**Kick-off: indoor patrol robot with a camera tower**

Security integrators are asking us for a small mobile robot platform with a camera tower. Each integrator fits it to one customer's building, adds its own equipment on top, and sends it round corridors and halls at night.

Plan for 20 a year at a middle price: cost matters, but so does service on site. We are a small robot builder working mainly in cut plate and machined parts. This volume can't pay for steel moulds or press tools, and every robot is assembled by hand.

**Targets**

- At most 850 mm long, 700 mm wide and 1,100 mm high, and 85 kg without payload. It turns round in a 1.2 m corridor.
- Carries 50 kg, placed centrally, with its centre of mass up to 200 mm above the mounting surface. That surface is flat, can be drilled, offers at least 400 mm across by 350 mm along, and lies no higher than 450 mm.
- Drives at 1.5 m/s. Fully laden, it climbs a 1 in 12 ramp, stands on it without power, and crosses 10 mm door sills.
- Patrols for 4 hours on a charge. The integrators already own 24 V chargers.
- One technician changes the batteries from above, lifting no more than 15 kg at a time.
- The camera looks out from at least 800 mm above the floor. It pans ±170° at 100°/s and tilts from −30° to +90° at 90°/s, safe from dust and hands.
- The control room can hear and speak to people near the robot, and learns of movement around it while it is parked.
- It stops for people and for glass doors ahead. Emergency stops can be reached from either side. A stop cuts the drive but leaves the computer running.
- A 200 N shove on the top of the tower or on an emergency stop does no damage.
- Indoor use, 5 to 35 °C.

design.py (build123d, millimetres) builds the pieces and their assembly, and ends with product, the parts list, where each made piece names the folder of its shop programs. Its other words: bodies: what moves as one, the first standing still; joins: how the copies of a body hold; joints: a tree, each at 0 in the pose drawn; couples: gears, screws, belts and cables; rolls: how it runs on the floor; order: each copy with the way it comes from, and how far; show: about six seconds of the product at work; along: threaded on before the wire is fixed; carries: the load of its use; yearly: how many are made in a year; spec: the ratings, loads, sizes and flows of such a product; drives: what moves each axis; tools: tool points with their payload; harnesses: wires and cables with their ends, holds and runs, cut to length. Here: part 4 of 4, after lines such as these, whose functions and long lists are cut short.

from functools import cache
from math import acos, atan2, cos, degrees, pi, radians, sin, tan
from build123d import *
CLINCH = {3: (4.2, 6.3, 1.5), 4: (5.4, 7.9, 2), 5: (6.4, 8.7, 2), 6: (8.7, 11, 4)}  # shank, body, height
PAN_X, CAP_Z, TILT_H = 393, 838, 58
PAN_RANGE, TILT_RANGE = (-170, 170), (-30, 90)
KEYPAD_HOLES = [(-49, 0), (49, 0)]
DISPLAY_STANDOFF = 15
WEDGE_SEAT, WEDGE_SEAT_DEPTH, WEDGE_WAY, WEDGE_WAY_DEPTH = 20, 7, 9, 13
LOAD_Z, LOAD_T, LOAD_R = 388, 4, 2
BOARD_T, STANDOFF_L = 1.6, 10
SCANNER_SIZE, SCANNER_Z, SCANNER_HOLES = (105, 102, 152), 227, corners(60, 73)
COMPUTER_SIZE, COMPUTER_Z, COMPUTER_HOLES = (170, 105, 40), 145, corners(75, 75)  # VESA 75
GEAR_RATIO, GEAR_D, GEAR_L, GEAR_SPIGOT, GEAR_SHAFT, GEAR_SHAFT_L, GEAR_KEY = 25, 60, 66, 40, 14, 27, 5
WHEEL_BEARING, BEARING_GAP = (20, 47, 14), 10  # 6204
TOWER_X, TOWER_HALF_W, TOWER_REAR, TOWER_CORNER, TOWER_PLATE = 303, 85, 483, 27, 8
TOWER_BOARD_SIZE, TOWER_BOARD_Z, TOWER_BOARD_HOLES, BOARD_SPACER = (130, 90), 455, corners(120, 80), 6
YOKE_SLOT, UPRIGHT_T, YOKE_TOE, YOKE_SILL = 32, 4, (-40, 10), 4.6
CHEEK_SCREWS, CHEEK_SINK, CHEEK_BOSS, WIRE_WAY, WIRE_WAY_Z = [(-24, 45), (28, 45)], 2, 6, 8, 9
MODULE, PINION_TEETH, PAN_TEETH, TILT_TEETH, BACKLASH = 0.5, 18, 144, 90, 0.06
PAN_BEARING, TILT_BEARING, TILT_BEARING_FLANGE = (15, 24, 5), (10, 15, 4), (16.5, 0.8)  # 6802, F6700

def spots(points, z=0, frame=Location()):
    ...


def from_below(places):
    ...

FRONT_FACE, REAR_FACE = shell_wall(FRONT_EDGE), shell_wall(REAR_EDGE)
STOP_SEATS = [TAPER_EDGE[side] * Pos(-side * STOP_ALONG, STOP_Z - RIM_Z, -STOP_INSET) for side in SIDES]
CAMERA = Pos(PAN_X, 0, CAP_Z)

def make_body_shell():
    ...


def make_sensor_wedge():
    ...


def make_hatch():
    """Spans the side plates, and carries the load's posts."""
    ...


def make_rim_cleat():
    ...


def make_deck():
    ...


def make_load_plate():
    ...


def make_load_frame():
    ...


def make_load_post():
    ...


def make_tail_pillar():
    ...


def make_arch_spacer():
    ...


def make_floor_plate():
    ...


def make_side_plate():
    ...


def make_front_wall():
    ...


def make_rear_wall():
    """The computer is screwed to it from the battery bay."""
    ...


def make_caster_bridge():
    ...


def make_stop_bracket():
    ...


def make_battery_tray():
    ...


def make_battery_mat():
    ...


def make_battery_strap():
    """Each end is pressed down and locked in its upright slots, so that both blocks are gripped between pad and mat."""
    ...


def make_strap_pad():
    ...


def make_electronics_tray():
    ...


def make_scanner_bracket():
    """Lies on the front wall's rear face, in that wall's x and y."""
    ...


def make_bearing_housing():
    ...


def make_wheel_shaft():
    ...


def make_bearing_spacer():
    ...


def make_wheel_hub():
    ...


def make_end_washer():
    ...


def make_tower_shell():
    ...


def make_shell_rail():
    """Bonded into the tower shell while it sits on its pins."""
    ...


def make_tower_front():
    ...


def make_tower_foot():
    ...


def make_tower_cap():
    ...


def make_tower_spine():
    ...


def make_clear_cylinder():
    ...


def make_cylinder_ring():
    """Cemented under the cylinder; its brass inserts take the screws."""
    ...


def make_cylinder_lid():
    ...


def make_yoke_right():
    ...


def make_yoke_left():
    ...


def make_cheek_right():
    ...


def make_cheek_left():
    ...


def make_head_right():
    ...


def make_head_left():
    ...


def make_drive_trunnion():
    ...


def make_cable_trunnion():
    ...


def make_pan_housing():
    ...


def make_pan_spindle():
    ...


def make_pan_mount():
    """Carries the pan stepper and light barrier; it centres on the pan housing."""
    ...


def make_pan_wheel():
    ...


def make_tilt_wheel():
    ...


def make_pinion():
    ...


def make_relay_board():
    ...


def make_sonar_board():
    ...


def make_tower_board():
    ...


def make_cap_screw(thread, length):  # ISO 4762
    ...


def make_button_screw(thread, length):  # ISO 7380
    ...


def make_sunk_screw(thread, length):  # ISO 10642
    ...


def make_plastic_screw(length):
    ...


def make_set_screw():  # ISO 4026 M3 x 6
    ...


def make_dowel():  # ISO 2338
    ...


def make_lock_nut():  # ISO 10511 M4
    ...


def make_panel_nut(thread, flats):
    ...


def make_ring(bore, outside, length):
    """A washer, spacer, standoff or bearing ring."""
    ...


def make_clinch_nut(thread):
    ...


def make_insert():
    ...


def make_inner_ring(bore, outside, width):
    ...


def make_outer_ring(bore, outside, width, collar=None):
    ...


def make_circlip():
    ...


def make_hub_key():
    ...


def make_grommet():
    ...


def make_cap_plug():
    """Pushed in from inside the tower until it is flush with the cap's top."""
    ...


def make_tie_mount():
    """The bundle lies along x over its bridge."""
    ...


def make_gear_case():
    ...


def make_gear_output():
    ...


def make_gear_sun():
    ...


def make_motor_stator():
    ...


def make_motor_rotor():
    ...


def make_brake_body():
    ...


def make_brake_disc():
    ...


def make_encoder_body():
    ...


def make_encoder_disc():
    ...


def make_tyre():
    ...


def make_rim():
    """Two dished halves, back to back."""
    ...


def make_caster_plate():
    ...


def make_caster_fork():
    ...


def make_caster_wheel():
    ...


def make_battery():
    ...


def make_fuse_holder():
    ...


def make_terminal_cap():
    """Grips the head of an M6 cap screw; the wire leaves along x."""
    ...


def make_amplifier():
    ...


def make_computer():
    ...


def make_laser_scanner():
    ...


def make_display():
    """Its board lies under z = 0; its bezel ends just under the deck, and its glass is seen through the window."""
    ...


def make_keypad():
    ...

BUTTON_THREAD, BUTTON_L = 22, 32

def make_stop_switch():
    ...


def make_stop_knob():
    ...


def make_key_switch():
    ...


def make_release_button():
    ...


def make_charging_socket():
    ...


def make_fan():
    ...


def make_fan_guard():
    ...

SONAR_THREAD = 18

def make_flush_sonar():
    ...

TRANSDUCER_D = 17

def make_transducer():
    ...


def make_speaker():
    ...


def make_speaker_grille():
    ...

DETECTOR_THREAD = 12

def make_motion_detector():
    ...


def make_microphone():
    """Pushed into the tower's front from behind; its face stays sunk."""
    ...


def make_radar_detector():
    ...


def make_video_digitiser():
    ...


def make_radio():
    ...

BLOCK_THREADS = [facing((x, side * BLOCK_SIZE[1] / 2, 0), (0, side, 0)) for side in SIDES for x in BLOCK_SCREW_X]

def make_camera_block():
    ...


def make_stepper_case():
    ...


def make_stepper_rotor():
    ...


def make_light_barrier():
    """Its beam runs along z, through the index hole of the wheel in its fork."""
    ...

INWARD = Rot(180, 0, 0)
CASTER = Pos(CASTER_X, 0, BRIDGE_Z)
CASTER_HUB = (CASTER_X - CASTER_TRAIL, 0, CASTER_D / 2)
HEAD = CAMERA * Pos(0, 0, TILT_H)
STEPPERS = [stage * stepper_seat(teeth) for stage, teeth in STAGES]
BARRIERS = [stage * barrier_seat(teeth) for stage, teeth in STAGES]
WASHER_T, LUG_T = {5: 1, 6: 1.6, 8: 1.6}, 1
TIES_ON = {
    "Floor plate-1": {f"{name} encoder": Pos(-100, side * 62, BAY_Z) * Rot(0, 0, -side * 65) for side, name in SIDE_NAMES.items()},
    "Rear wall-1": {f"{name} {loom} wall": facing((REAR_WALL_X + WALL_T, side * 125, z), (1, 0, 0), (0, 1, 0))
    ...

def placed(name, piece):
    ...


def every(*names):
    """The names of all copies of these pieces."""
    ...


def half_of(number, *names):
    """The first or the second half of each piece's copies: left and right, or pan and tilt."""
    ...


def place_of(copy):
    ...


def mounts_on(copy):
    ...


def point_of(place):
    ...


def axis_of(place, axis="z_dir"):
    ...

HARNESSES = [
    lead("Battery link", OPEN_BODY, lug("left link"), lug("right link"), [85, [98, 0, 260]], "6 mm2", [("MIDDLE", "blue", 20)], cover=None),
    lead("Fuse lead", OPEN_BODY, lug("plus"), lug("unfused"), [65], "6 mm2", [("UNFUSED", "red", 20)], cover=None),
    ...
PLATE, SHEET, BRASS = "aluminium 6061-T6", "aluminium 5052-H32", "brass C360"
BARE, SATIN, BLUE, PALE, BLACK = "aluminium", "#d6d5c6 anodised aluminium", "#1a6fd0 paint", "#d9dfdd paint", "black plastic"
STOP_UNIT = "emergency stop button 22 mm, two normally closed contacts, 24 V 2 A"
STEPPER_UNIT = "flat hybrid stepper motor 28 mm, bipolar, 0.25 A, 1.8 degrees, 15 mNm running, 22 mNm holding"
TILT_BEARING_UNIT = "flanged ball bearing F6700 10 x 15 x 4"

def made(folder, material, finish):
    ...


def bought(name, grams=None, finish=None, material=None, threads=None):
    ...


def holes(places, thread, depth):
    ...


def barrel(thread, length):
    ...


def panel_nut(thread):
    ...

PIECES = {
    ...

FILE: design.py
    "Scanner bracket": made("scanner_bracket", SHEET, BARE),
    "Bracket screw": bought("ISO4762 M4x10"),
    "Laser scanner": bought("safety laser scanner 24 V 8 W, 270 degrees, two switching outputs of 0.25 A, RS-422", 1200, "#e0b818 paint", None,
                            holes(from_below(spots(SCANNER_HOLES)), 5, 9)),
    "Scanner screw": bought("ISO7380 M5x10"),
    "Sonar standoff": bought("STANDOFF M3x10"),
    "Sonar board": made("sonar_board", "FR4", "green plastic"),
    "Sonar board screw": bought("ISO7380 M3x6"),
    "Computer": bought("fanless box computer 24 V 35 W with terminated CAN, RS-422 and USB", 1100, "black paint", "aluminium",
                       holes(from_below(spots(COMPUTER_HOLES)), 4, 9)),
    "Computer screw": bought("ISO7380 M4x10"),
    "Electronics tray": made("electronics_tray", SHEET, BARE),
    "Electronics tray screw": bought("ISO7380 M4x6"),
    "Relay standoff": bought("STANDOFF M3x10"),
    "Relay board": made("relay_board", "FR4", "green plastic"),
    "Relay board screw": bought("ISO7380 M3x6"),
    "Tie mount": bought("self-adhesive cable tie mount 19 x 19", 1, "white plastic", "ABS"),
    "Body shell": made("body_shell", "ABS", BLUE),
    "Shell washer": bought("ISO7089 M5"),
    "Shell screw": bought("ISO7380 M5x10", finish="zinc steel"),
    "Arch spacer": made("arch_spacer", PLATE, BARE),
    "Arch screw": bought("ISO7380 M5x12", finish="zinc steel"),
    "Sensor wedge": made("sensor_wedge", PLATE, SATIN),
    "Transducer ring": bought("rubber decoupling ring 17 x 20 x 7", 1, "dark grey rubber", "rubber"),
    "Transducer": bought("ultrasonic transducer 40 kHz with driver, 12 V, 17 mm, with leads", 6, "#b5b19a paint"),
    "Wedge screw": bought("ISO7380 M4x10"),
    "Flush sonar": bought("flush ultrasonic sensor M18 x 1, 12 V, with leads", 12, BLACK, None, barrel(SONAR_THREAD, 14)),
    "Sonar nut": panel_nut(SONAR_THREAD),
    "Stop switch": bought(STOP_UNIT, 30, BLACK, None, barrel(BUTTON_THREAD, BUTTON_L)),
    "Stop knob": bought(STOP_UNIT, 10, "#a8232b plastic"),
    "Key switch": bought("key switch 22 mm, momentary, 24 V 2 A", 50, "chrome", None, barrel(BUTTON_THREAD, BUTTON_L)),
    "Release button": bought("flush push button 22 mm, momentary, 24 V 2 A", 25, BLACK, None, barrel(BUTTON_THREAD, BUTTON_L)),
    "Charging socket": bought("keyed charging socket for a 22 mm panel hole, 24 V 8 A", 30, BLACK, None, barrel(BUTTON_THREAD, BUTTON_L)),
    "Panel nut": panel_nut(BUTTON_THREAD),
    "Fan": bought("fan 60 x 60 x 25, 24 V 2.4 W, 40 m3/h, with leads", 60, BLACK),
    "Fan guard": bought("finger guard with dust mesh for a 60 mm fan", 12, BLACK),
    "Fan screw": bought("ISO7380 M4x40", finish="zinc steel"),
    "Fan nut": bought("ISO10511 M4"),
    "Deck": made("deck", PLATE, BARE),
    "Deck screw": bought("ISO10642 M5x16", finish="zinc steel"),
    "Rim cleat": made("rim_cleat", PLATE, BARE),
    "Hatch": made("hatch", PLATE, BARE),
    "Hatch screw": bought("ISO10642 M5x20", finish="zinc steel"),
    "Tower nut": bought("CLINCH M6"),
    "Grommet": bought("rubber grommet for a 50 mm hole in 5 mm plate", 12, "black rubber", "rubber"),
    "Display standoff": bought("STANDOFF M3x15"),
    "Display": bought("lit text display 20 x 4, 5 V, serial", 75, "#8fd12c plastic"),
    "Display screw": bought("ISO7380 M3x6"),
    "Keypad": bought("metal keypad with four keys, 5 V", 160, "steel", None, holes(from_below(spots(KEYPAD_HOLES)), 3, 5.6)),
    "Keypad screw": bought("ISO7380 M3x10"),
    "Load post": made("load_post", PLATE, BARE),
    "Post screw": bought("ISO4762 M4x20"),
    "Load frame": made("load_frame", PLATE, BARE),
    "Load frame screw": bought("ISO10642 M4x20"),
    "Load plate": made("load_plate", PLATE, SATIN),
    "Load plate screw": bought("ISO10642 M4x25", finish="zinc steel"),
    "Nose screw": bought("ISO10642 M4x16", finish="zinc steel"),
    "Tower foot": made("tower_foot", PLATE, SATIN),
    "Tower screw": bought("ISO4762 M6x20"),
    "Tower front": made("tower_front", PLATE, SATIN),
    "Tower spine": made("tower_spine", PLATE, BARE),
    "Foot screw": bought("ISO10642 M4x16"),
    "Tower cap": made("tower_cap", PLATE, SATIN),
    "Cap screw": bought("ISO10642 M4x16", finish="zinc steel"),
    "Microphone": bought("electret microphone in a 21 mm push-in rubber holder, 5 V", 4, "#a9ab90 rubber", "rubber"),
    "Radar detector": bought("radar motion detector 24 GHz, 5 V", 45, BLACK),
    "Radar screw": bought("ISO7380 M3x6"),
    "Motion detector": bought("infrared motion detector M12 x 1, 5 V", 5, BLACK, None, barrel(DETECTOR_THREAD, 18)),
    "Detector nut": panel_nut(DETECTOR_THREAD),
    "Board spacer": bought("nylon spacer 3.2 x 6 x 6", 0.2, "white plastic", "PA6"),
    "Tower board": made("tower_board", "FR4", "green plastic"),
    "Tower board screw": bought("ISO7380 M3x12"),
    "Video digitiser": bought("USB video and audio digitiser, 5 V 2 W", 60, "dark grey plastic"),
    "Radio": bought("USB wireless network unit with aerial, 5 V 2 W", 70, BLACK),
    "Box screw": bought("ISO7380 M3x8"),
    "Tower shell": made("tower_shell", "ABS", BLUE),
    "Shell rail": made("shell_rail", "ABS", "grey plastic"),
    "Shell pin": bought("ISO2338 5x16"),
    "Tower shell screw": bought("ISO7380 M4x10", finish="zinc steel"),
    "Speaker": bought("loudspeaker 130 mm, 8 ohm 15 W", 380, "black paint"),
    "Speaker grille": bought("steel mesh grille with ring for a 130 mm loudspeaker", 70, BLACK),
    "Speaker screw": bought("ISO7380 M4x20", finish="zinc steel"),
    "Speaker nut": bought("ISO10511 M4"),
    "Clear cylinder": made("clear_cylinder", "acrylic", "clear"),
    "Cylinder lid": made("cylinder_lid", "acrylic", "clear"),
    "Cylinder ring": made("cylinder_ring", "acrylic", "clear"),
    "Cylinder insert": bought("INSERT M3x4"),
    "Cylinder screw": bought("ISO4762 M3x8"),
    "Cap plug": bought("rubber plug for an 8 mm hole in 8 mm plate", 1, "black rubber", "rubber"),
    "Pan housing": made("pan_housing", PLATE, BARE),
    "Pan mount": made("pan_mount", "PA12", "white plastic"),
    "Pan housing screw": bought("ISO4762 M3x14"),
    "Pan bearing outer": bought("BEARING 6802"),
    "Pan bearing inner": bought("BEARING 6802"),
    "Pan spindle": made("pan_spindle", BRASS, "brass"),
    "Spindle screw": bought("TAPPING 2.2x9.5"),
    "Pan wheel": made("pan_wheel", PLATE, BARE),
    "Tilt wheel": made("tilt_wheel", PLATE, BARE),
    "Set screw": bought("ISO4026 M3x6"),
    "Stepper case": bought(STEPPER_UNIT, 24, "zinc steel", "steel"),
    "Stepper rotor": bought(STEPPER_UNIT, 6, "steel", "steel"),
    "Pinion": made("pinion", BRASS, "brass"),
    "Stepper screw": bought("TAPPING 2.2x6.5"),
    "Light barrier": bought("slotted light barrier 5 V, with resistor and leads", 1, BLACK),
    "Barrier screw": bought("TAPPING 2.2x6.5"),
    "Yoke left": made("yoke_left", "PA12", PALE),
    "Yoke right": made("yoke_right", "PA12", PALE),
    "Cheek left": made("cheek_left", "PA12", PALE),
    "Cheek right": made("cheek_right", "PA12", PALE),
    "Cheek screw": bought("TAPPING 2.2x6.5"),
    "Tilt bearing outer": bought(TILT_BEARING_UNIT, 1.4, "steel", "steel"),
    "Wire bush": bought("slit rubber strain-relief bush 2.3 x 8 x 7", 0.2, "black rubber", "rubber"),
    "Tilt bearing inner": bought(TILT_BEARING_UNIT, 0.7, "steel", "steel"),
    "Cable trunnion": made("cable_trunnion", BRASS, "brass"),
    "Drive trunnion": made("drive_trunnion", BRASS, "brass"),
    "Trunnion screw": bought("TAPPING 2.2x6.5"),
    "Head left": made("head_left", "PA12", PALE),
    "Head right": made("head_right", "PA12", PALE),
    "Camera block": bought("zoom camera block 10x, 12 V 2 W, analogue video, serial control", 95, BLACK, None, holes(BLOCK_THREADS, 2, 4)),
    "Head screw": bought("ISO4762 M2x10"),
}


# ---------------------------------------------------------------- bodies, joints and joins

DRIVES = {1: "left", 2: "right"}
BODIES = {
    "chassis": ["Floor plate-1"],
    **{f"{side} wheel": half_of(n, "Gear output", "Wheel shaft", "Wheel bearing inner", "Bearing spacer", "Hub key", "Wheel hub", "End washer",
                                "Hub screw", "Rim", "Tyre", "Rim washer", "Rim screw") for n, side in DRIVES.items()},
    **{f"{side} rotor": half_of(n, "Motor rotor", "Gear sun", "Brake disc", "Encoder disc") for n, side in DRIVES.items()},
    "caster fork": ["Caster fork-1"],
    "caster wheel": ["Caster wheel-1"],
    "yoke": [*every("Yoke left", "Yoke right", "Cheek left", "Cheek right", "Cheek screw", "Pan spindle", "Spindle screw", "Pan bearing inner",
                    "Pan wheel", "Tilt bearing outer", "Wire bush"), "Set screw-1",
             *half_of(2, "Stepper case", "Stepper screw", "Light barrier", "Barrier screw")],
    "head": [*every("Head left", "Head right", "Camera block", "Head screw", "Cable trunnion", "Drive trunnion", "Trunnion screw", "Tilt wheel",
                    "Tilt bearing inner"), "Set screw-2"],
    "pan rotor": half_of(1, "Stepper rotor", "Pinion"),
    "tilt rotor": half_of(2, "Stepper rotor", "Pinion"),
}

ACROSS, UP, DOWN, AHEAD, ASTERN = [0, 1, 0], [0, 0, 1], [0, 0, -1], [-1, 0, 0], [1, 0, 0]
OUTWARD = {1: [0, -1, 0], 2: [0, 1, 0]}


def hinge(name, on, moves, at, axis, **more):
    return {"name": name, "type": "hinge", "on": on, "moves": moves, "at": at, "axis": axis, **more}


JOINTS = [
    *[hinge(f"{side} wheel", "chassis", f"{side} wheel", point_of(place_of(f"Tyre-{n}")), ACROSS) for n, side in DRIVES.items()],
    *[hinge(f"{side} rotor", "chassis", f"{side} rotor", point_of(place_of(f"Motor rotor-{n}")), ACROSS) for n, side in DRIVES.items()],
    hinge("caster swivel", "chassis", "caster fork", point_of(CASTER), UP),
    hinge("caster roll", "caster fork", "caster wheel", CASTER_HUB, ACROSS),
    # Pan and tilt have the controller's ranges; the grooves in their wheels meet the stop posts just beyond.
    hinge("pan", "chassis", "yoke", point_of(CAMERA), UP, range=PAN_RANGE),
    hinge("tilt", "yoke", "head", point_of(HEAD), ACROSS, range=TILT_RANGE),
    hinge("pan rotor", "chassis", "pan rotor", point_of(STEPPERS[0]), UP),
    hinge("tilt rotor", "yoke", "tilt rotor", point_of(STEPPERS[1]), ACROSS),
]

COUPLES = [
    *[{"follows": f"{side} rotor", "drive": f"{side} wheel", "ratio": GEAR_RATIO, "between": [f"Gear sun-{n}", f"Gear output-{n}"], "unit": True}
      for n, side in DRIVES.items()],
    {"follows": "pan rotor", "drive": "pan", "ratio": -PAN_TEETH / PINION_TEETH, "between": ["Pinion-1", "Pan wheel-1"]},
    {"follows": "tilt rotor", "drive": "tilt", "ratio": -TILT_TEETH / PINION_TEETH, "between": ["Pinion-2", "Tilt wheel-1"]},
]


def joined(copies, to, how):
    return [[copy, to, how] for copy in copies]


JOINS = [
    *joined([*half_of(1, "Deck nut"), *every("Front wall nut", "Sonar standoff")], "Front wall-1", "press"),
    *joined(half_of(2, "Deck nut"), "Rear wall-1", "press"),
    *joined(every("Relay standoff"), "Electronics tray-1", "press"),
    *joined(every("Tower nut", "Display standoff"), "Deck-1", "press"),
    ["Grommet-1", "Deck-1", "snap"],
    ["Cap plug-1", "Tower cap-1", "press"],
    *joined(every("Rim cleat"), "Deck-1", "glue"),
    *joined(every("Shell rail"), "Tower shell-1", "glue"),
    *joined(every("Shell pin"), "Tower front-1", "press"),
    *[[cap, screw, "press"] for cap, screw in zip(every("Terminal cap"), every("Terminal screw"))],
    ["Strap pad-1", "Battery strap-1", "glue"],
    ["Battery mat-1", "Battery tray-1", "glue"],
    *[join for copy in TIES_ON for join in joined(mounts_on(copy), copy, "glue")],
    *joined(every("Microphone"), "Tower front-1", "press"),
    *joined(every("Cylinder lid", "Cylinder ring"), "Clear cylinder-1", "glue"),
    *joined(every("Cylinder insert"), "Cylinder ring-1", "press"),
    *[[f"Transducer ring-{n}", f"{other}-{n}", "press"] for n in (1, 2, 3) for other in ("Sensor wedge", "Transducer")],
    *[join for n in DRIVES for join in (
        *joined(half_of(n, "Gear sun", "Brake disc", "Encoder disc"), f"Motor rotor-{n}", "press"),
        *joined(half_of(n, "Wheel bearing outer"), f"Bearing housing-{n}", "press"),
        *joined(half_of(n, "Wheel bearing inner"), f"Wheel shaft-{n}", "press"),
        [f"Circlip-{n}", f"Bearing housing-{n}", "snap"])],
    # The camera's thin bearings are pressed into their seats on the bench; the shafts slide in later, with a weak retaining compound
    *joined(every("Pan bearing outer"), "Pan housing-1", "press"),
    *joined(every("Pan bearing inner"), "Pan spindle-1", "glue"),
    ["Tilt bearing outer-1", "Yoke left-1", "press"], ["Tilt bearing inner-1", "Cable trunnion-1", "glue"],
    ["Tilt bearing outer-2", "Yoke right-1", "press"], ["Tilt bearing inner-2", "Drive trunnion-1", "glue"],
    ["Wire bush-1", "Yoke left-1", "press"], ["Wire bush-2", "Yoke right-1", "press"],
    *[[f"Pinion-{n}", f"Stepper rotor-{n}", "press"] for n in (1, 2)],
]


# ---------------------------------------------------------------- order of assembly
#
# Screws into metal get medium threadlocker; those that pass through ABS get a nylon patch, and terminal and cylinder screws neither.
# Neutral silicone sealant fills the lower end of the pan spindle round the camera's wires.
# Load plate (seven screws) and hatch (six) open the way to batteries, all fuses, amplifiers, scanner and the plugs of tower and panel.
# The computer is unscrewed from the empty battery bay, and lifts straight out.
# Wheels, bearing units and caster are changed from outside. Behind the bearing unit lie the gear's four screws:
# without them and the scanner, a drive swings up and lifts out whole through the hatch, and is taken apart on the bench.
# Once unplugged, the deck lifts off with its tower for relay board and sonar board. The tower shell slides off its pins.

def put(copies, way=None, travel=0):
    step = {"put": [copies] if isinstance(copies, str) else copies}
    return {**step, "from": way, "travel": travel} if way else step


def fit(copies, travel=25, sense=1):
    """Steps that bring each copy in along its own axis, parallel ones together."""
    ways = {}
    for copy in copies:
        ways.setdefault(tuple(sense * value for value in axis_of(place_of(copy))), []).append(copy)
    return [put(together, list(way), travel) for way, together in ways.items()]


def group(name, *steps):
    return {"group": name, "steps": list(steps)}


def drive_side(n):
    """A side plate with its gear, motor, brake and encoder."""
    return group(f"{DRIVES[n]} side", put(f"Side plate-{n}"), *fit(mounts_on(f"Side plate-{n}")),
                 *fit(half_of(n, "Gear case", "Gear output", "Gear sun"), 40, -1), *fit(half_of(n, "Gear screw")),
                 *fit(half_of(n, "Motor stator", "Motor rotor"), 30, -1), *fit(half_of(n, "Motor screw"), 90),
                 *fit(half_of(n, "Brake body", "Brake disc"), 40, -1), *fit(half_of(n, "Brake screw"), 35),
                 *fit(half_of(n, "Encoder body", "Encoder disc"), 20, -1), *fit(half_of(n, "Encoder screw")))


def wheel_steps(n):
    unit = f"{DRIVES[n]} bearing unit"
    inner, outer = zip(half_of(n, "Wheel bearing outer"), half_of(n, "Wheel bearing inner"))
    return [group(unit, put(f"Bearing housing-{n}"), *fit(inner, 50), *fit([f"Bearing spacer-{n}"], 40), *fit(outer, 30), *fit([f"Circlip-{n}"], 15),
                  *fit([f"Wheel shaft-{n}"], 110, -1), put(f"Hub key-{n}", UP, 40)),
            put(f"@{unit}", OUTWARD[n], 110), *fit(half_of(n, "Housing screw"), 90),
            *fit([f"Wheel hub-{n}"], 45), *fit([f"End washer-{n}"]), *fit([f"Hub screw-{n}"]),
            *fit(half_of(n, "Rim", "Tyre"), 90), *fit(half_of(n, "Rim washer"), 50), *fit(half_of(n, "Rim screw"), 60)]


def stage_steps(n, wheel):
    """A camera axis gets its wheel, then the stepper with its pinion, then the light barrier from the side."""
    return [*fit([wheel]), *fit([f"Set screw-{n}"], 40), put(f"@stepper {n}", axis_of(STEPPERS[n - 1]), 25), *fit(half_of(n, "Stepper screw")),
            put(f"Light barrier-{n}", axis_of(BARRIERS[n - 1], "x_dir"), 45), *fit([f"Barrier screw-{n}"])]


CHASSIS_STEPS = [
    put("Floor plate-1"), *fit(mounts_on("Floor plate-1")),
    *[step for n, side in DRIVES.items() for step in (drive_side(n), put(f"@{side} side", UP, 60))], *fit(every("Floor screw")),
    group("front wall", put("Front wall-1"), *fit([*half_of(1, "Deck nut"), *every("Front wall nut")], 10), *fit(every("Sonar standoff"), 15, -1)),
    group("rear wall", put("Rear wall-1"), *fit(half_of(2, "Deck nut"), 10),
          *fit(["Computer-1"], 40), *fit(every("Computer screw"), 50), *fit(mounts_on("Rear wall-1"), 70)),
    put("@front wall", UP, 250), *fit([copy for copy in every("Wall screw") if place_of(copy).position.X < 0], 100),
    put("@rear wall", UP, 250), *fit([copy for copy in every("Wall screw") if place_of(copy).position.X > 0], 70),
    group("bridge", put("Caster bridge-1"), put(every("Tail pillar"), UP, 30), *fit(every("Pillar screw"))),
    put("@bridge", ASTERN, 60), *fit(every("Bridge washer")), *fit(every("Bridge screw")),
    *[put(f"Stop bracket-{n}", OUTWARD[n], 40) for n in DRIVES], *fit(every("Stop bracket screw")),
    *fit(every("Amplifier"), 30), *fit(every("Amplifier screw"), 40),
    group("scanner", put("Scanner bracket-1"), put("Laser scanner-1", UP, 20), *fit(every("Scanner screw"))),
    put("@scanner", UP, 160), *fit(every("Bracket screw"), 180),
    *fit(["Sonar board-1"]), *fit(every("Sonar board screw")),
    group("electronics tray", put("Electronics tray-1"), *fit(every("Relay standoff"), 15, -1), *fit(["Relay board-1"]), *fit(every("Relay board screw"), 40)),
    put("@electronics tray", UP, 130), *fit(every("Electronics tray screw"), 40),
]

BODY_STEPS = [
    *[group(f"wedge {n}", put(f"Sensor wedge-{n}"), *fit([f"Transducer ring-{n}"], 15), *fit([f"Transducer-{n}"], 15)) for n in (1, 2, 3)],
    group("shell", put("Body shell-1"), *[put(f"@wedge {n}", axis_of(FRONT_FACE), 20) for n in (1, 2, 3)], *fit(every("Wedge screw")),
          *fit(half_of(1, "Flush sonar")), *fit(half_of(1, "Sonar nut")), put(every("Arch spacer"), UP, 40), *fit(every("Arch screw")),
          *fit(every("Fan", "Fan guard")), *fit(every("Fan screw"), 45), *fit(every("Fan nut"), 12)),
    put("@shell", DOWN, 260), *fit(every("Shell washer")), *fit(every("Shell screw")),
    put(every("Caster plate", "Caster fork", "Caster wheel"), DOWN, 20), *fit(every("Caster screw")),
    *fit([*every("Stop switch", "Stop knob", "Key switch", "Release button", "Charging socket"), *half_of(2, "Flush sonar")], 45),
    *fit([*every("Panel nut"), *half_of(2, "Sonar nut")], 38),
    *[step for n in DRIVES for step in wheel_steps(n)],
    put("Battery tray-1", UP, 250), *fit(every("Battery tray screw"), 40), put("Battery mat-1", UP, 250),
    *[put(battery, UP, 250) for battery in every("Battery")],
    group("strap", put("Battery strap-1"), put("Strap pad-1", DOWN, 10), put("Fuse holder-1", UP, 35), *fit(every("Fuse holder screw"))),
    put("@strap", UP, 80), *fit(every("Strap screw")), *fit(every("Terminal screw")), *fit(every("Terminal cap")),
]

DECK_STEPS = [
    group("deck", put("Deck-1"), *fit(every("Tower nut"), 10), *fit(every("Display standoff"), 20, -1), put("Grommet-1", UP, 15),
          put("Display-1", DOWN, 25), *fit(every("Display screw")), put("Keypad-1", UP, 20), *fit(every("Keypad screw")),
          *fit(mounts_on("Deck-1")), put(every("Rim cleat"), DOWN, 20)),
    put("@deck", UP, 100), *fit(every("Deck screw")),
    group("hatch", put("Hatch-1"), put(every("Load post"), UP, 20), *fit(every("Post screw")),
          put("Load frame-1", UP, 20), *fit(every("Load frame screw"))),
    put("@hatch", UP, 100), *fit(every("Hatch screw")),
]

CAMERA_STEPS = [
    *[group(f"stepper {n}", put(half_of(n, "Stepper case", "Stepper rotor")), *fit([f"Pinion-{n}"], 10, -1)) for n in (1, 2)],
    *[group(f"{side} head", put(f"Head {side}-1"), *fit([pin], 55, -1), *fit(half_of(n, "Trunnion screw"), 35))
      for (n, side), pin in zip(DRIVES.items(), every("Cable trunnion", "Drive trunnion"))],
    *[group(f"{side} yoke", put(f"Yoke {side}-1"), *fit(half_of(n, "Tilt bearing outer", "Tilt bearing inner"), 40, -1)) for n, side in DRIVES.items()],
    group("camera", put("Camera block-1"), *[put(f"@{side} head", OUTWARD[n], 30) for n, side in DRIVES.items()], *fit(every("Head screw")),
          *[put(f"@{side} yoke", OUTWARD[n], 55) for n, side in DRIVES.items()], put("Pan spindle-1", DOWN, 10), *fit(every("Spindle screw"), 40),
          *fit(every("Wire bush")), *stage_steps(2, "Tilt wheel-1"),
          *[put(f"Cheek {side}-1", OUTWARD[n], 30) for n, side in DRIVES.items()], *fit(every("Cheek screw"))),
    group("pan housing", put("Pan housing-1"), put(half_of(1, "Pan bearing outer", "Pan bearing inner"), DOWN, 10),
          put(half_of(2, "Pan bearing outer", "Pan bearing inner"), UP, 10)),
    group("cylinder", put("Cylinder ring-1"), *fit(every("Cylinder insert"), 10), put("Clear cylinder-1", UP, 10), put("Cylinder lid-1", UP, 10)),
    group("cap", put("Tower cap-1"), put("Cap plug-1", DOWN, 15), put("@pan housing", DOWN, 10), put("Pan mount-1", DOWN, 15), *fit(every("Pan housing screw")),
          put("@camera", UP, 40), *stage_steps(1, "Pan wheel-1"), put("@cylinder", UP, 100), *fit(every("Cylinder screw"))),
]

TOWER_STEPS = [
    group("tower frame", put("Tower foot-1"), put(["Tower front-1", "Tower spine-1"], UP, 20), *fit(every("Foot screw")),
          *fit([*every("Microphone", "Radar detector", "Board spacer", "Shell pin"), "Motion detector-1", *mounts_on("Tower front-1")]),
          *fit(["Detector nut-1", "Tower board-1", *every("Radar screw")]), *fit(every("Tower board screw")),
          put(["Video digitiser-1", "Radio-1"], UP, 20), *fit(every("Box screw"), 35)),
    put("@tower frame", UP, 80), *fit(every("Tower screw"), 30),
    put("@cap", UP, 50), *fit(every("Cap screw")),
    group("tower shell", put("Tower shell-1"), *fit(every("Shell rail"), 25, -1),
          *fit(every("Speaker"), 50), *fit(every("Speaker grille")), *fit(every("Speaker screw")),
          *fit(every("Speaker nut"), 12), *fit(every("Motion detector")[1:]), *fit(every("Detector nut")[1:])),
    put("@tower shell", ASTERN, 220), *fit(every("Tower shell screw")),
    put("Load plate-1", UP, 20), *fit(every("Load plate screw", "Nose screw"), 30),
]

if __name__ == "__main__":
    assembly = Compound(children=[
        *placed("Floor plate", make_floor_plate()),  # Floor plate
        *placed("Side plate", make_side_plate()),  # Side plate
        *placed("Floor screw", make_sunk_screw(5, 16)),  # Floor screw
        *placed("Front wall", make_front_wall()),  # Front wall
        *placed("Rear wall", make_rear_wall()),  # Rear wall
        *placed("Wall screw", make_cap_screw(5, 12)),  # Wall screw
        *placed("Deck nut", make_clinch_nut(5)),  # Deck nut
        *placed("Front wall nut", make_clinch_nut(4)),  # Front wall nut
        *placed("Caster bridge", make_caster_bridge()),  # Caster bridge
        *placed("Bridge washer", make_ring(8.4, 16, WASHER_T[8])),  # Bridge washer
        *placed("Bridge screw", make_button_screw(8, 20)),  # Bridge screw
        *placed("Stop bracket", make_stop_bracket()),  # Stop bracket
        *placed("Stop bracket screw", make_button_screw(5, 12)),  # Stop bracket screw
        *placed("Tail pillar", make_tail_pillar()),  # Tail pillar
        *placed("Pillar screw", make_sunk_screw(5, 20)),  # Pillar screw
        *placed("Caster plate", make_caster_plate()),  # Caster plate
        *placed("Caster fork", make_caster_fork()),  # Caster fork
        *placed("Caster wheel", make_caster_wheel()),  # Caster wheel
        *placed("Caster screw", make_cap_screw(8, 12)),  # Caster screw
        *placed("Gear case", make_gear_case()),  # Gear case
        *placed("Gear output", make_gear_output()),  # Gear output
        *placed("Gear sun", make_gear_sun()),  # Gear sun
        *placed("Gear screw", make_cap_screw(5, 18)),  # Gear screw
        *placed("Motor stator", make_motor_stator()),  # Motor stator
        *placed("Motor rotor", make_motor_rotor()),  # Motor rotor
        *placed("Motor screw", make_cap_screw(4, 14)),  # Motor screw
        *placed("Brake body", make_brake_body()),  # Brake body
        *placed("Brake disc", make_brake_disc()),  # Brake disc
        *placed("Brake screw", make_cap_screw(3, 20)),  # Brake screw
        *placed("Encoder body", make_encoder_body()),  # Encoder body
        *placed("Encoder disc", make_encoder_disc()),  # Encoder disc
        *placed("Encoder screw", make_cap_screw(2.5, 16)),  # Encoder screw
        *placed("Bearing housing", make_bearing_housing()),  # Bearing housing
        *placed("Housing screw", make_cap_screw(6, 25)),  # Housing screw
        *placed("Wheel bearing outer", make_outer_ring(*WHEEL_BEARING)),  # Wheel bearing outer
        *placed("Wheel bearing inner", make_inner_ring(*WHEEL_BEARING)),  # Wheel bearing inner
        *placed("Bearing spacer", make_bearing_spacer()),  # Bearing spacer
        *placed("Circlip", make_circlip()),  # Circlip
        *placed("Wheel shaft", make_wheel_shaft()),  # Wheel shaft
        *placed("Hub key", make_hub_key()),  # Hub key
        *placed("Wheel hub", make_wheel_hub()),  # Wheel hub
        *placed("End washer", make_end_washer()),  # End washer
        *placed("Hub screw", make_button_screw(8, 20)),  # Hub screw
        *placed("Rim", make_rim()),  # Rim
        *placed("Tyre", make_tyre()),  # Tyre
        *placed("Rim washer", make_ring(6.4, 12, WASHER_T[6])),  # Rim washer
        *placed("Rim screw", make_button_screw(6, 12)),  # Rim screw
        *placed("Battery tray", make_battery_tray()),  # Battery tray
        *placed("Battery tray screw", make_button_screw(4, 6)),  # Battery tray screw
        *placed("Battery mat", make_battery_mat()),  # Battery mat
        *placed("Battery", make_battery()),  # Battery
        *placed("Strap pad", make_strap_pad()),  # Strap pad
        *placed("Battery strap", make_battery_strap()),  # Battery strap
        *placed("Strap screw", make_cap_screw(5, 12)),  # Strap screw
        *placed("Fuse holder", make_fuse_holder()),  # Fuse holder
        *placed("Fuse holder screw", make_button_screw(4, 8)),  # Fuse holder screw
        *placed("Terminal screw", make_cap_screw(6, 10)),  # Terminal screw
        *placed("Terminal cap", make_terminal_cap()),  # Terminal cap
        *placed("Amplifier", make_amplifier()),  # Amplifier
        *placed("Amplifier screw", make_cap_screw(4, 10)),  # Amplifier screw
        *placed("Scanner bracket", make_scanner_bracket()),  # Scanner bracket
        *placed("Bracket screw", make_cap_screw(4, 10)),  # Bracket screw
        *placed("Laser scanner", make_laser_scanner()),  # Laser scanner
        *placed("Scanner screw", make_button_screw(5, 10)),  # Scanner screw
        *placed("Sonar standoff", make_ring(3, CLINCH[3][0], STANDOFF_L)),  # Sonar standoff
        *placed("Sonar board", make_sonar_board()),  # Sonar board
        *placed("Sonar board screw", make_button_screw(3, 6)),  # Sonar board screw
        *placed("Computer", make_computer()),  # Computer
        *placed("Computer screw", make_button_screw(4, 10)),  # Computer screw
        *placed("Electronics tray", make_electronics_tray()),  # Electronics tray
        *placed("Electronics tray screw", make_button_screw(4, 6)),  # Electronics tray screw
        *placed("Relay standoff", make_ring(3, CLINCH[3][0], STANDOFF_L)),  # Relay standoff
        *placed("Relay board", make_relay_board()),  # Relay board
        *placed("Relay board screw", make_button_screw(3, 6)),  # Relay board screw
        *placed("Tie mount", make_tie_mount()),  # Tie mount
        *placed("Body shell", make_body_shell()),  # Body shell
        *placed("Shell washer", make_ring(5.3, 10, WASHER_T[5])),  # Shell washer
        *placed("Shell screw", make_button_screw(5, 10)),  # Shell screw
        *placed("Arch spacer", make_arch_spacer()),  # Arch spacer
        *placed("Arch screw", make_button_screw(5, 12)),  # Arch screw
        *placed("Sensor wedge", make_sensor_wedge()),  # Sensor wedge
        *placed("Transducer ring", make_ring(TRANSDUCER_D - 0.2, WEDGE_SEAT + 0.2, WEDGE_SEAT_DEPTH)),  # Transducer ring

        *placed("Transducer", make_transducer()),  # Transducer
        *placed("Wedge screw", make_button_screw(4, 10)),  # Wedge screw
        *placed("Flush sonar", make_flush_sonar()),  # Flush sonar
        *placed("Sonar nut", make_panel_nut(SONAR_THREAD, 24)),  # Sonar nut
        *placed("Stop switch", make_stop_switch()),  # Stop switch
        *placed("Stop knob", make_stop_knob()),  # Stop knob
        *placed("Key switch", make_key_switch()),  # Key switch
        *placed("Release button", make_release_button()),  # Release button
        *placed("Charging socket", make_charging_socket()),  # Charging socket
        *placed("Panel nut", make_panel_nut(BUTTON_THREAD, 27)),  # Panel nut
        *placed("Fan", make_fan()),  # Fan
        *placed("Fan guard", make_fan_guard()),  # Fan guard
        *placed("Fan screw", make_button_screw(4, 40)),  # Fan screw
        *placed("Fan nut", make_lock_nut()),  # Fan nut
        *placed("Deck", make_deck()),  # Deck
        *placed("Deck screw", make_sunk_screw(5, 16)),  # Deck screw
        *placed("Rim cleat", make_rim_cleat()),  # Rim cleat
        *placed("Hatch", make_hatch()),  # Hatch
        *placed("Hatch screw", make_sunk_screw(5, 20)),  # Hatch screw
        *placed("Tower nut", make_clinch_nut(6)),  # Tower nut
        *placed("Grommet", make_grommet()),  # Grommet
        *placed("Display standoff", make_ring(3, CLINCH[3][0], DISPLAY_STANDOFF)),  # Display standoff
        *placed("Display", make_display()),  # Display
        *placed("Display screw", make_button_screw(3, 6)),  # Display screw
        *placed("Keypad", make_keypad()),  # Keypad
        *placed("Keypad screw", make_button_screw(3, 10)),  # Keypad screw
        *placed("Load post", make_load_post()),  # Load post
        *placed("Post screw", make_cap_screw(4, 20)),  # Post screw
        *placed("Load frame", make_load_frame()),  # Load frame
        *placed("Load frame screw", make_sunk_screw(4, 20)),  # Load frame screw
        *placed("Load plate", make_load_plate()),  # Load plate
        *placed("Load plate screw", make_sunk_screw(4, 25)),  # Load plate screw
        *placed("Nose screw", make_sunk_screw(4, 16)),  # Nose screw
        *placed("Tower foot", make_tower_foot()),  # Tower foot
        *placed("Tower screw", make_cap_screw(6, 20)),  # Tower screw
        *placed("Tower front", make_tower_front()),  # Tower front
        *placed("Tower spine", make_tower_spine()),  # Tower spine
        *placed("Foot screw", make_sunk_screw(4, 16)),  # Foot screw
        *placed("Tower cap", make_tower_cap()),  # Tower cap
        *placed("Cap screw", make_sunk_screw(4, 16)),  # Cap screw
        *placed("Microphone", make_microphone()),  # Microphone
        *placed("Radar detector", make_radar_detector()),  # Radar detector
        *placed("Radar screw", make_button_screw(3, 6)),  # Radar screw
        *placed("Motion detector", make_motion_detector()),  # Motion detector
        *placed("Detector nut", make_panel_nut(DETECTOR_THREAD, 17)),  # Detector nut
        *placed("Board spacer", make_ring(3.2, 6, BOARD_SPACER)),  # Board spacer
        *placed("Tower board", make_tower_board()),  # Tower board
        *placed("Tower board screw", make_button_screw(3, 12)),  # Tower board screw
        *placed("Video digitiser", make_video_digitiser()),  # Video digitiser
        *placed("Radio", make_radio()),  # Radio
        *placed("Box screw", make_button_screw(3, 8)),  # Box screw
        *placed("Tower shell", make_tower_shell()),  # Tower shell
        *placed("Shell rail", make_shell_rail()),  # Shell rail
        *placed("Shell pin", make_dowel()),  # Shell pin
        *placed("Tower shell screw", make_button_screw(4, 10)),  # Tower shell screw
        *placed("Speaker", make_speaker()),  # Speaker
        *placed("Speaker grille", make_speaker_grille()),  # Speaker grille
        *placed("Speaker screw", make_button_screw(4, 20)),  # Speaker screw
        *placed("Speaker nut", make_lock_nut()),  # Speaker nut
        *placed("Clear cylinder", make_clear_cylinder()),  # Clear cylinder
        *placed("Cylinder lid", make_cylinder_lid()),  # Cylinder lid
        *placed("Cylinder ring", make_cylinder_ring()),  # Cylinder ring
        *placed("Cylinder insert", make_insert()),  # Cylinder insert
        *placed("Cylinder screw", make_cap_screw(3, 8)),  # Cylinder screw
        *placed("Cap plug", make_cap_plug()),  # Cap plug
        *placed("Pan housing", make_pan_housing()),  # Pan housing
        *placed("Pan mount", make_pan_mount()),  # Pan mount
        *placed("Pan housing screw", make_cap_screw(3, 14)),  # Pan housing screw
        *placed("Pan bearing outer", make_outer_ring(*PAN_BEARING)),  # Pan bearing outer
        *placed("Pan bearing inner", make_inner_ring(*PAN_BEARING)),  # Pan bearing inner
        *placed("Pan spindle", make_pan_spindle()),  # Pan spindle
        *placed("Spindle screw", make_plastic_screw(9.5)),  # Spindle screw
        *placed("Pan wheel", make_pan_wheel()),  # Pan wheel
        *placed("Tilt wheel", make_tilt_wheel()),  # Tilt wheel
        *placed("Set screw", make_set_screw()),  # Set screw
        *placed("Stepper case", make_stepper_case()),  # Stepper case
        *placed("Stepper rotor", make_stepper_rotor()),  # Stepper rotor
        *placed("Pinion", make_pinion()),  # Pinion
        *placed("Stepper screw", make_plastic_screw(6.5)),  # Stepper screw
        *placed("Light barrier", make_light_barrier()),  # Light barrier
        *placed("Barrier screw", make_plastic_screw(6.5)),  # Barrier screw
        *placed("Yoke left", make_yoke_left()),  # Yoke left
        *placed("Yoke right", make_yoke_right()),  # Yoke right
        *placed("Cheek left", make_cheek_left()),  # Cheek left
        *placed("Cheek right", make_cheek_right()),  # Cheek right
        *placed("Cheek screw", make_plastic_screw(6.5)),  # Cheek screw
        *placed("Tilt bearing outer", make_outer_ring(*TILT_BEARING, TILT_BEARING_FLANGE)),  # Tilt bearing outer
        *placed("Wire bush", make_ring(2.3, WIRE_WAY + 0.2, UPRIGHT_T + 3)),  # Wire bush
        *placed("Tilt bearing inner", make_inner_ring(*TILT_BEARING)),  # Tilt bearing inner
        *placed("Cable trunnion", make_cable_trunnion()),  # Cable trunnion
        *placed("Drive trunnion", make_drive_trunnion()),  # Drive trunnion
        *placed("Trunnion screw", make_plastic_screw(6.5)),  # Trunnion screw
        *placed("Head left", make_head_left()),  # Head left
        *placed("Head right", make_head_right()),  # Head right
        *placed("Camera block", make_camera_block()),  # Camera block
        *placed("Head screw", make_cap_screw(2, 10)),  # Head screw
    ])

product = {
    "name": "Mobile patrol platform with camera tower",
    "yearly": 20,
    "pieces": PIECES,
    "bodies": BODIES,
    "joins": JOINS,
    "joints": JOINTS,
    "couples": COUPLES,
    # Wheels: 0.48 Nm (1.1 peak) x 25 x 0.94, 110 rpm for 1.5 m/s. Camera: 15 mNm (22 holding) x 8 and x 5, at 0.9.
    # The controller slows the robot by 1.5 m/s2 at most. A full step is 0.225 degrees of pan and 0.36 of tilt; the drivers divide it by 16.
    "drives": [
        *[{"joint": f"{side} wheel", "by": half_of(n, "Motor stator", "Motor rotor"), "rated": 11, "peak": 25, "speed": 660, "brake": True}
          for n, side in DRIVES.items()],
        {"joint": "pan", "by": half_of(1, "Stepper case", "Stepper rotor"), "rated": 0.1, "peak": 0.15, "speed": 100},
        {"joint": "tilt", "by": half_of(2, "Stepper case", "Stepper rotor"), "rated": 0.065, "peak": 0.1, "speed": 90},
    ],
    "tools": [{"on": "Load plate-1", "at": [60, 0, LOAD_Z], "payload_kg": 50}],
    "carries": [{"on": ["Load plate-1"], "newtons": 490}],
    "rolls": {"along": AHEAD, "wheels": [["left wheel", "Tyre-1"], ["right wheel", "Tyre-2"], ["caster roll", "Caster wheel-1"]]},
    "harnesses": HARNESSES,
    "order": [*CHASSIS_STEPS, *BODY_STEPS, *DECK_STEPS, *CAMERA_STEPS, *TOWER_STEPS],
    "show": [
        {"move": {"roll": -250}, "seconds": 1},
        {"move": {"roll": -120, "caster swivel": 180}, "seconds": 0.6},
        {"move": {"roll": 300, "pan": 120, "tilt": -20}, "seconds": 1.6},
        {"move": {"pan": 0, "tilt": 70}, "seconds": 1.3},
        {"move": {"roll": 600, "pan": -120, "tilt": 0}, "seconds": 1.5},
    ],
    "spec": {"size": [736, 605, 988], "grams": 70000, "volts": 24, "watts": 400,
             "loads": [{"on": "Stop knob-1", "newtons": 200, "way": axis_of(STOP_SEATS[0] * INWARD), "at": point_of(STOP_SEATS[0] * Pos(0, 0, 40))},
                       {"on": "Tower cap-1", "newtons": 200, "way": AHEAD, "at": [TOWER_REAR, 0, CAP_Z]}]},
}
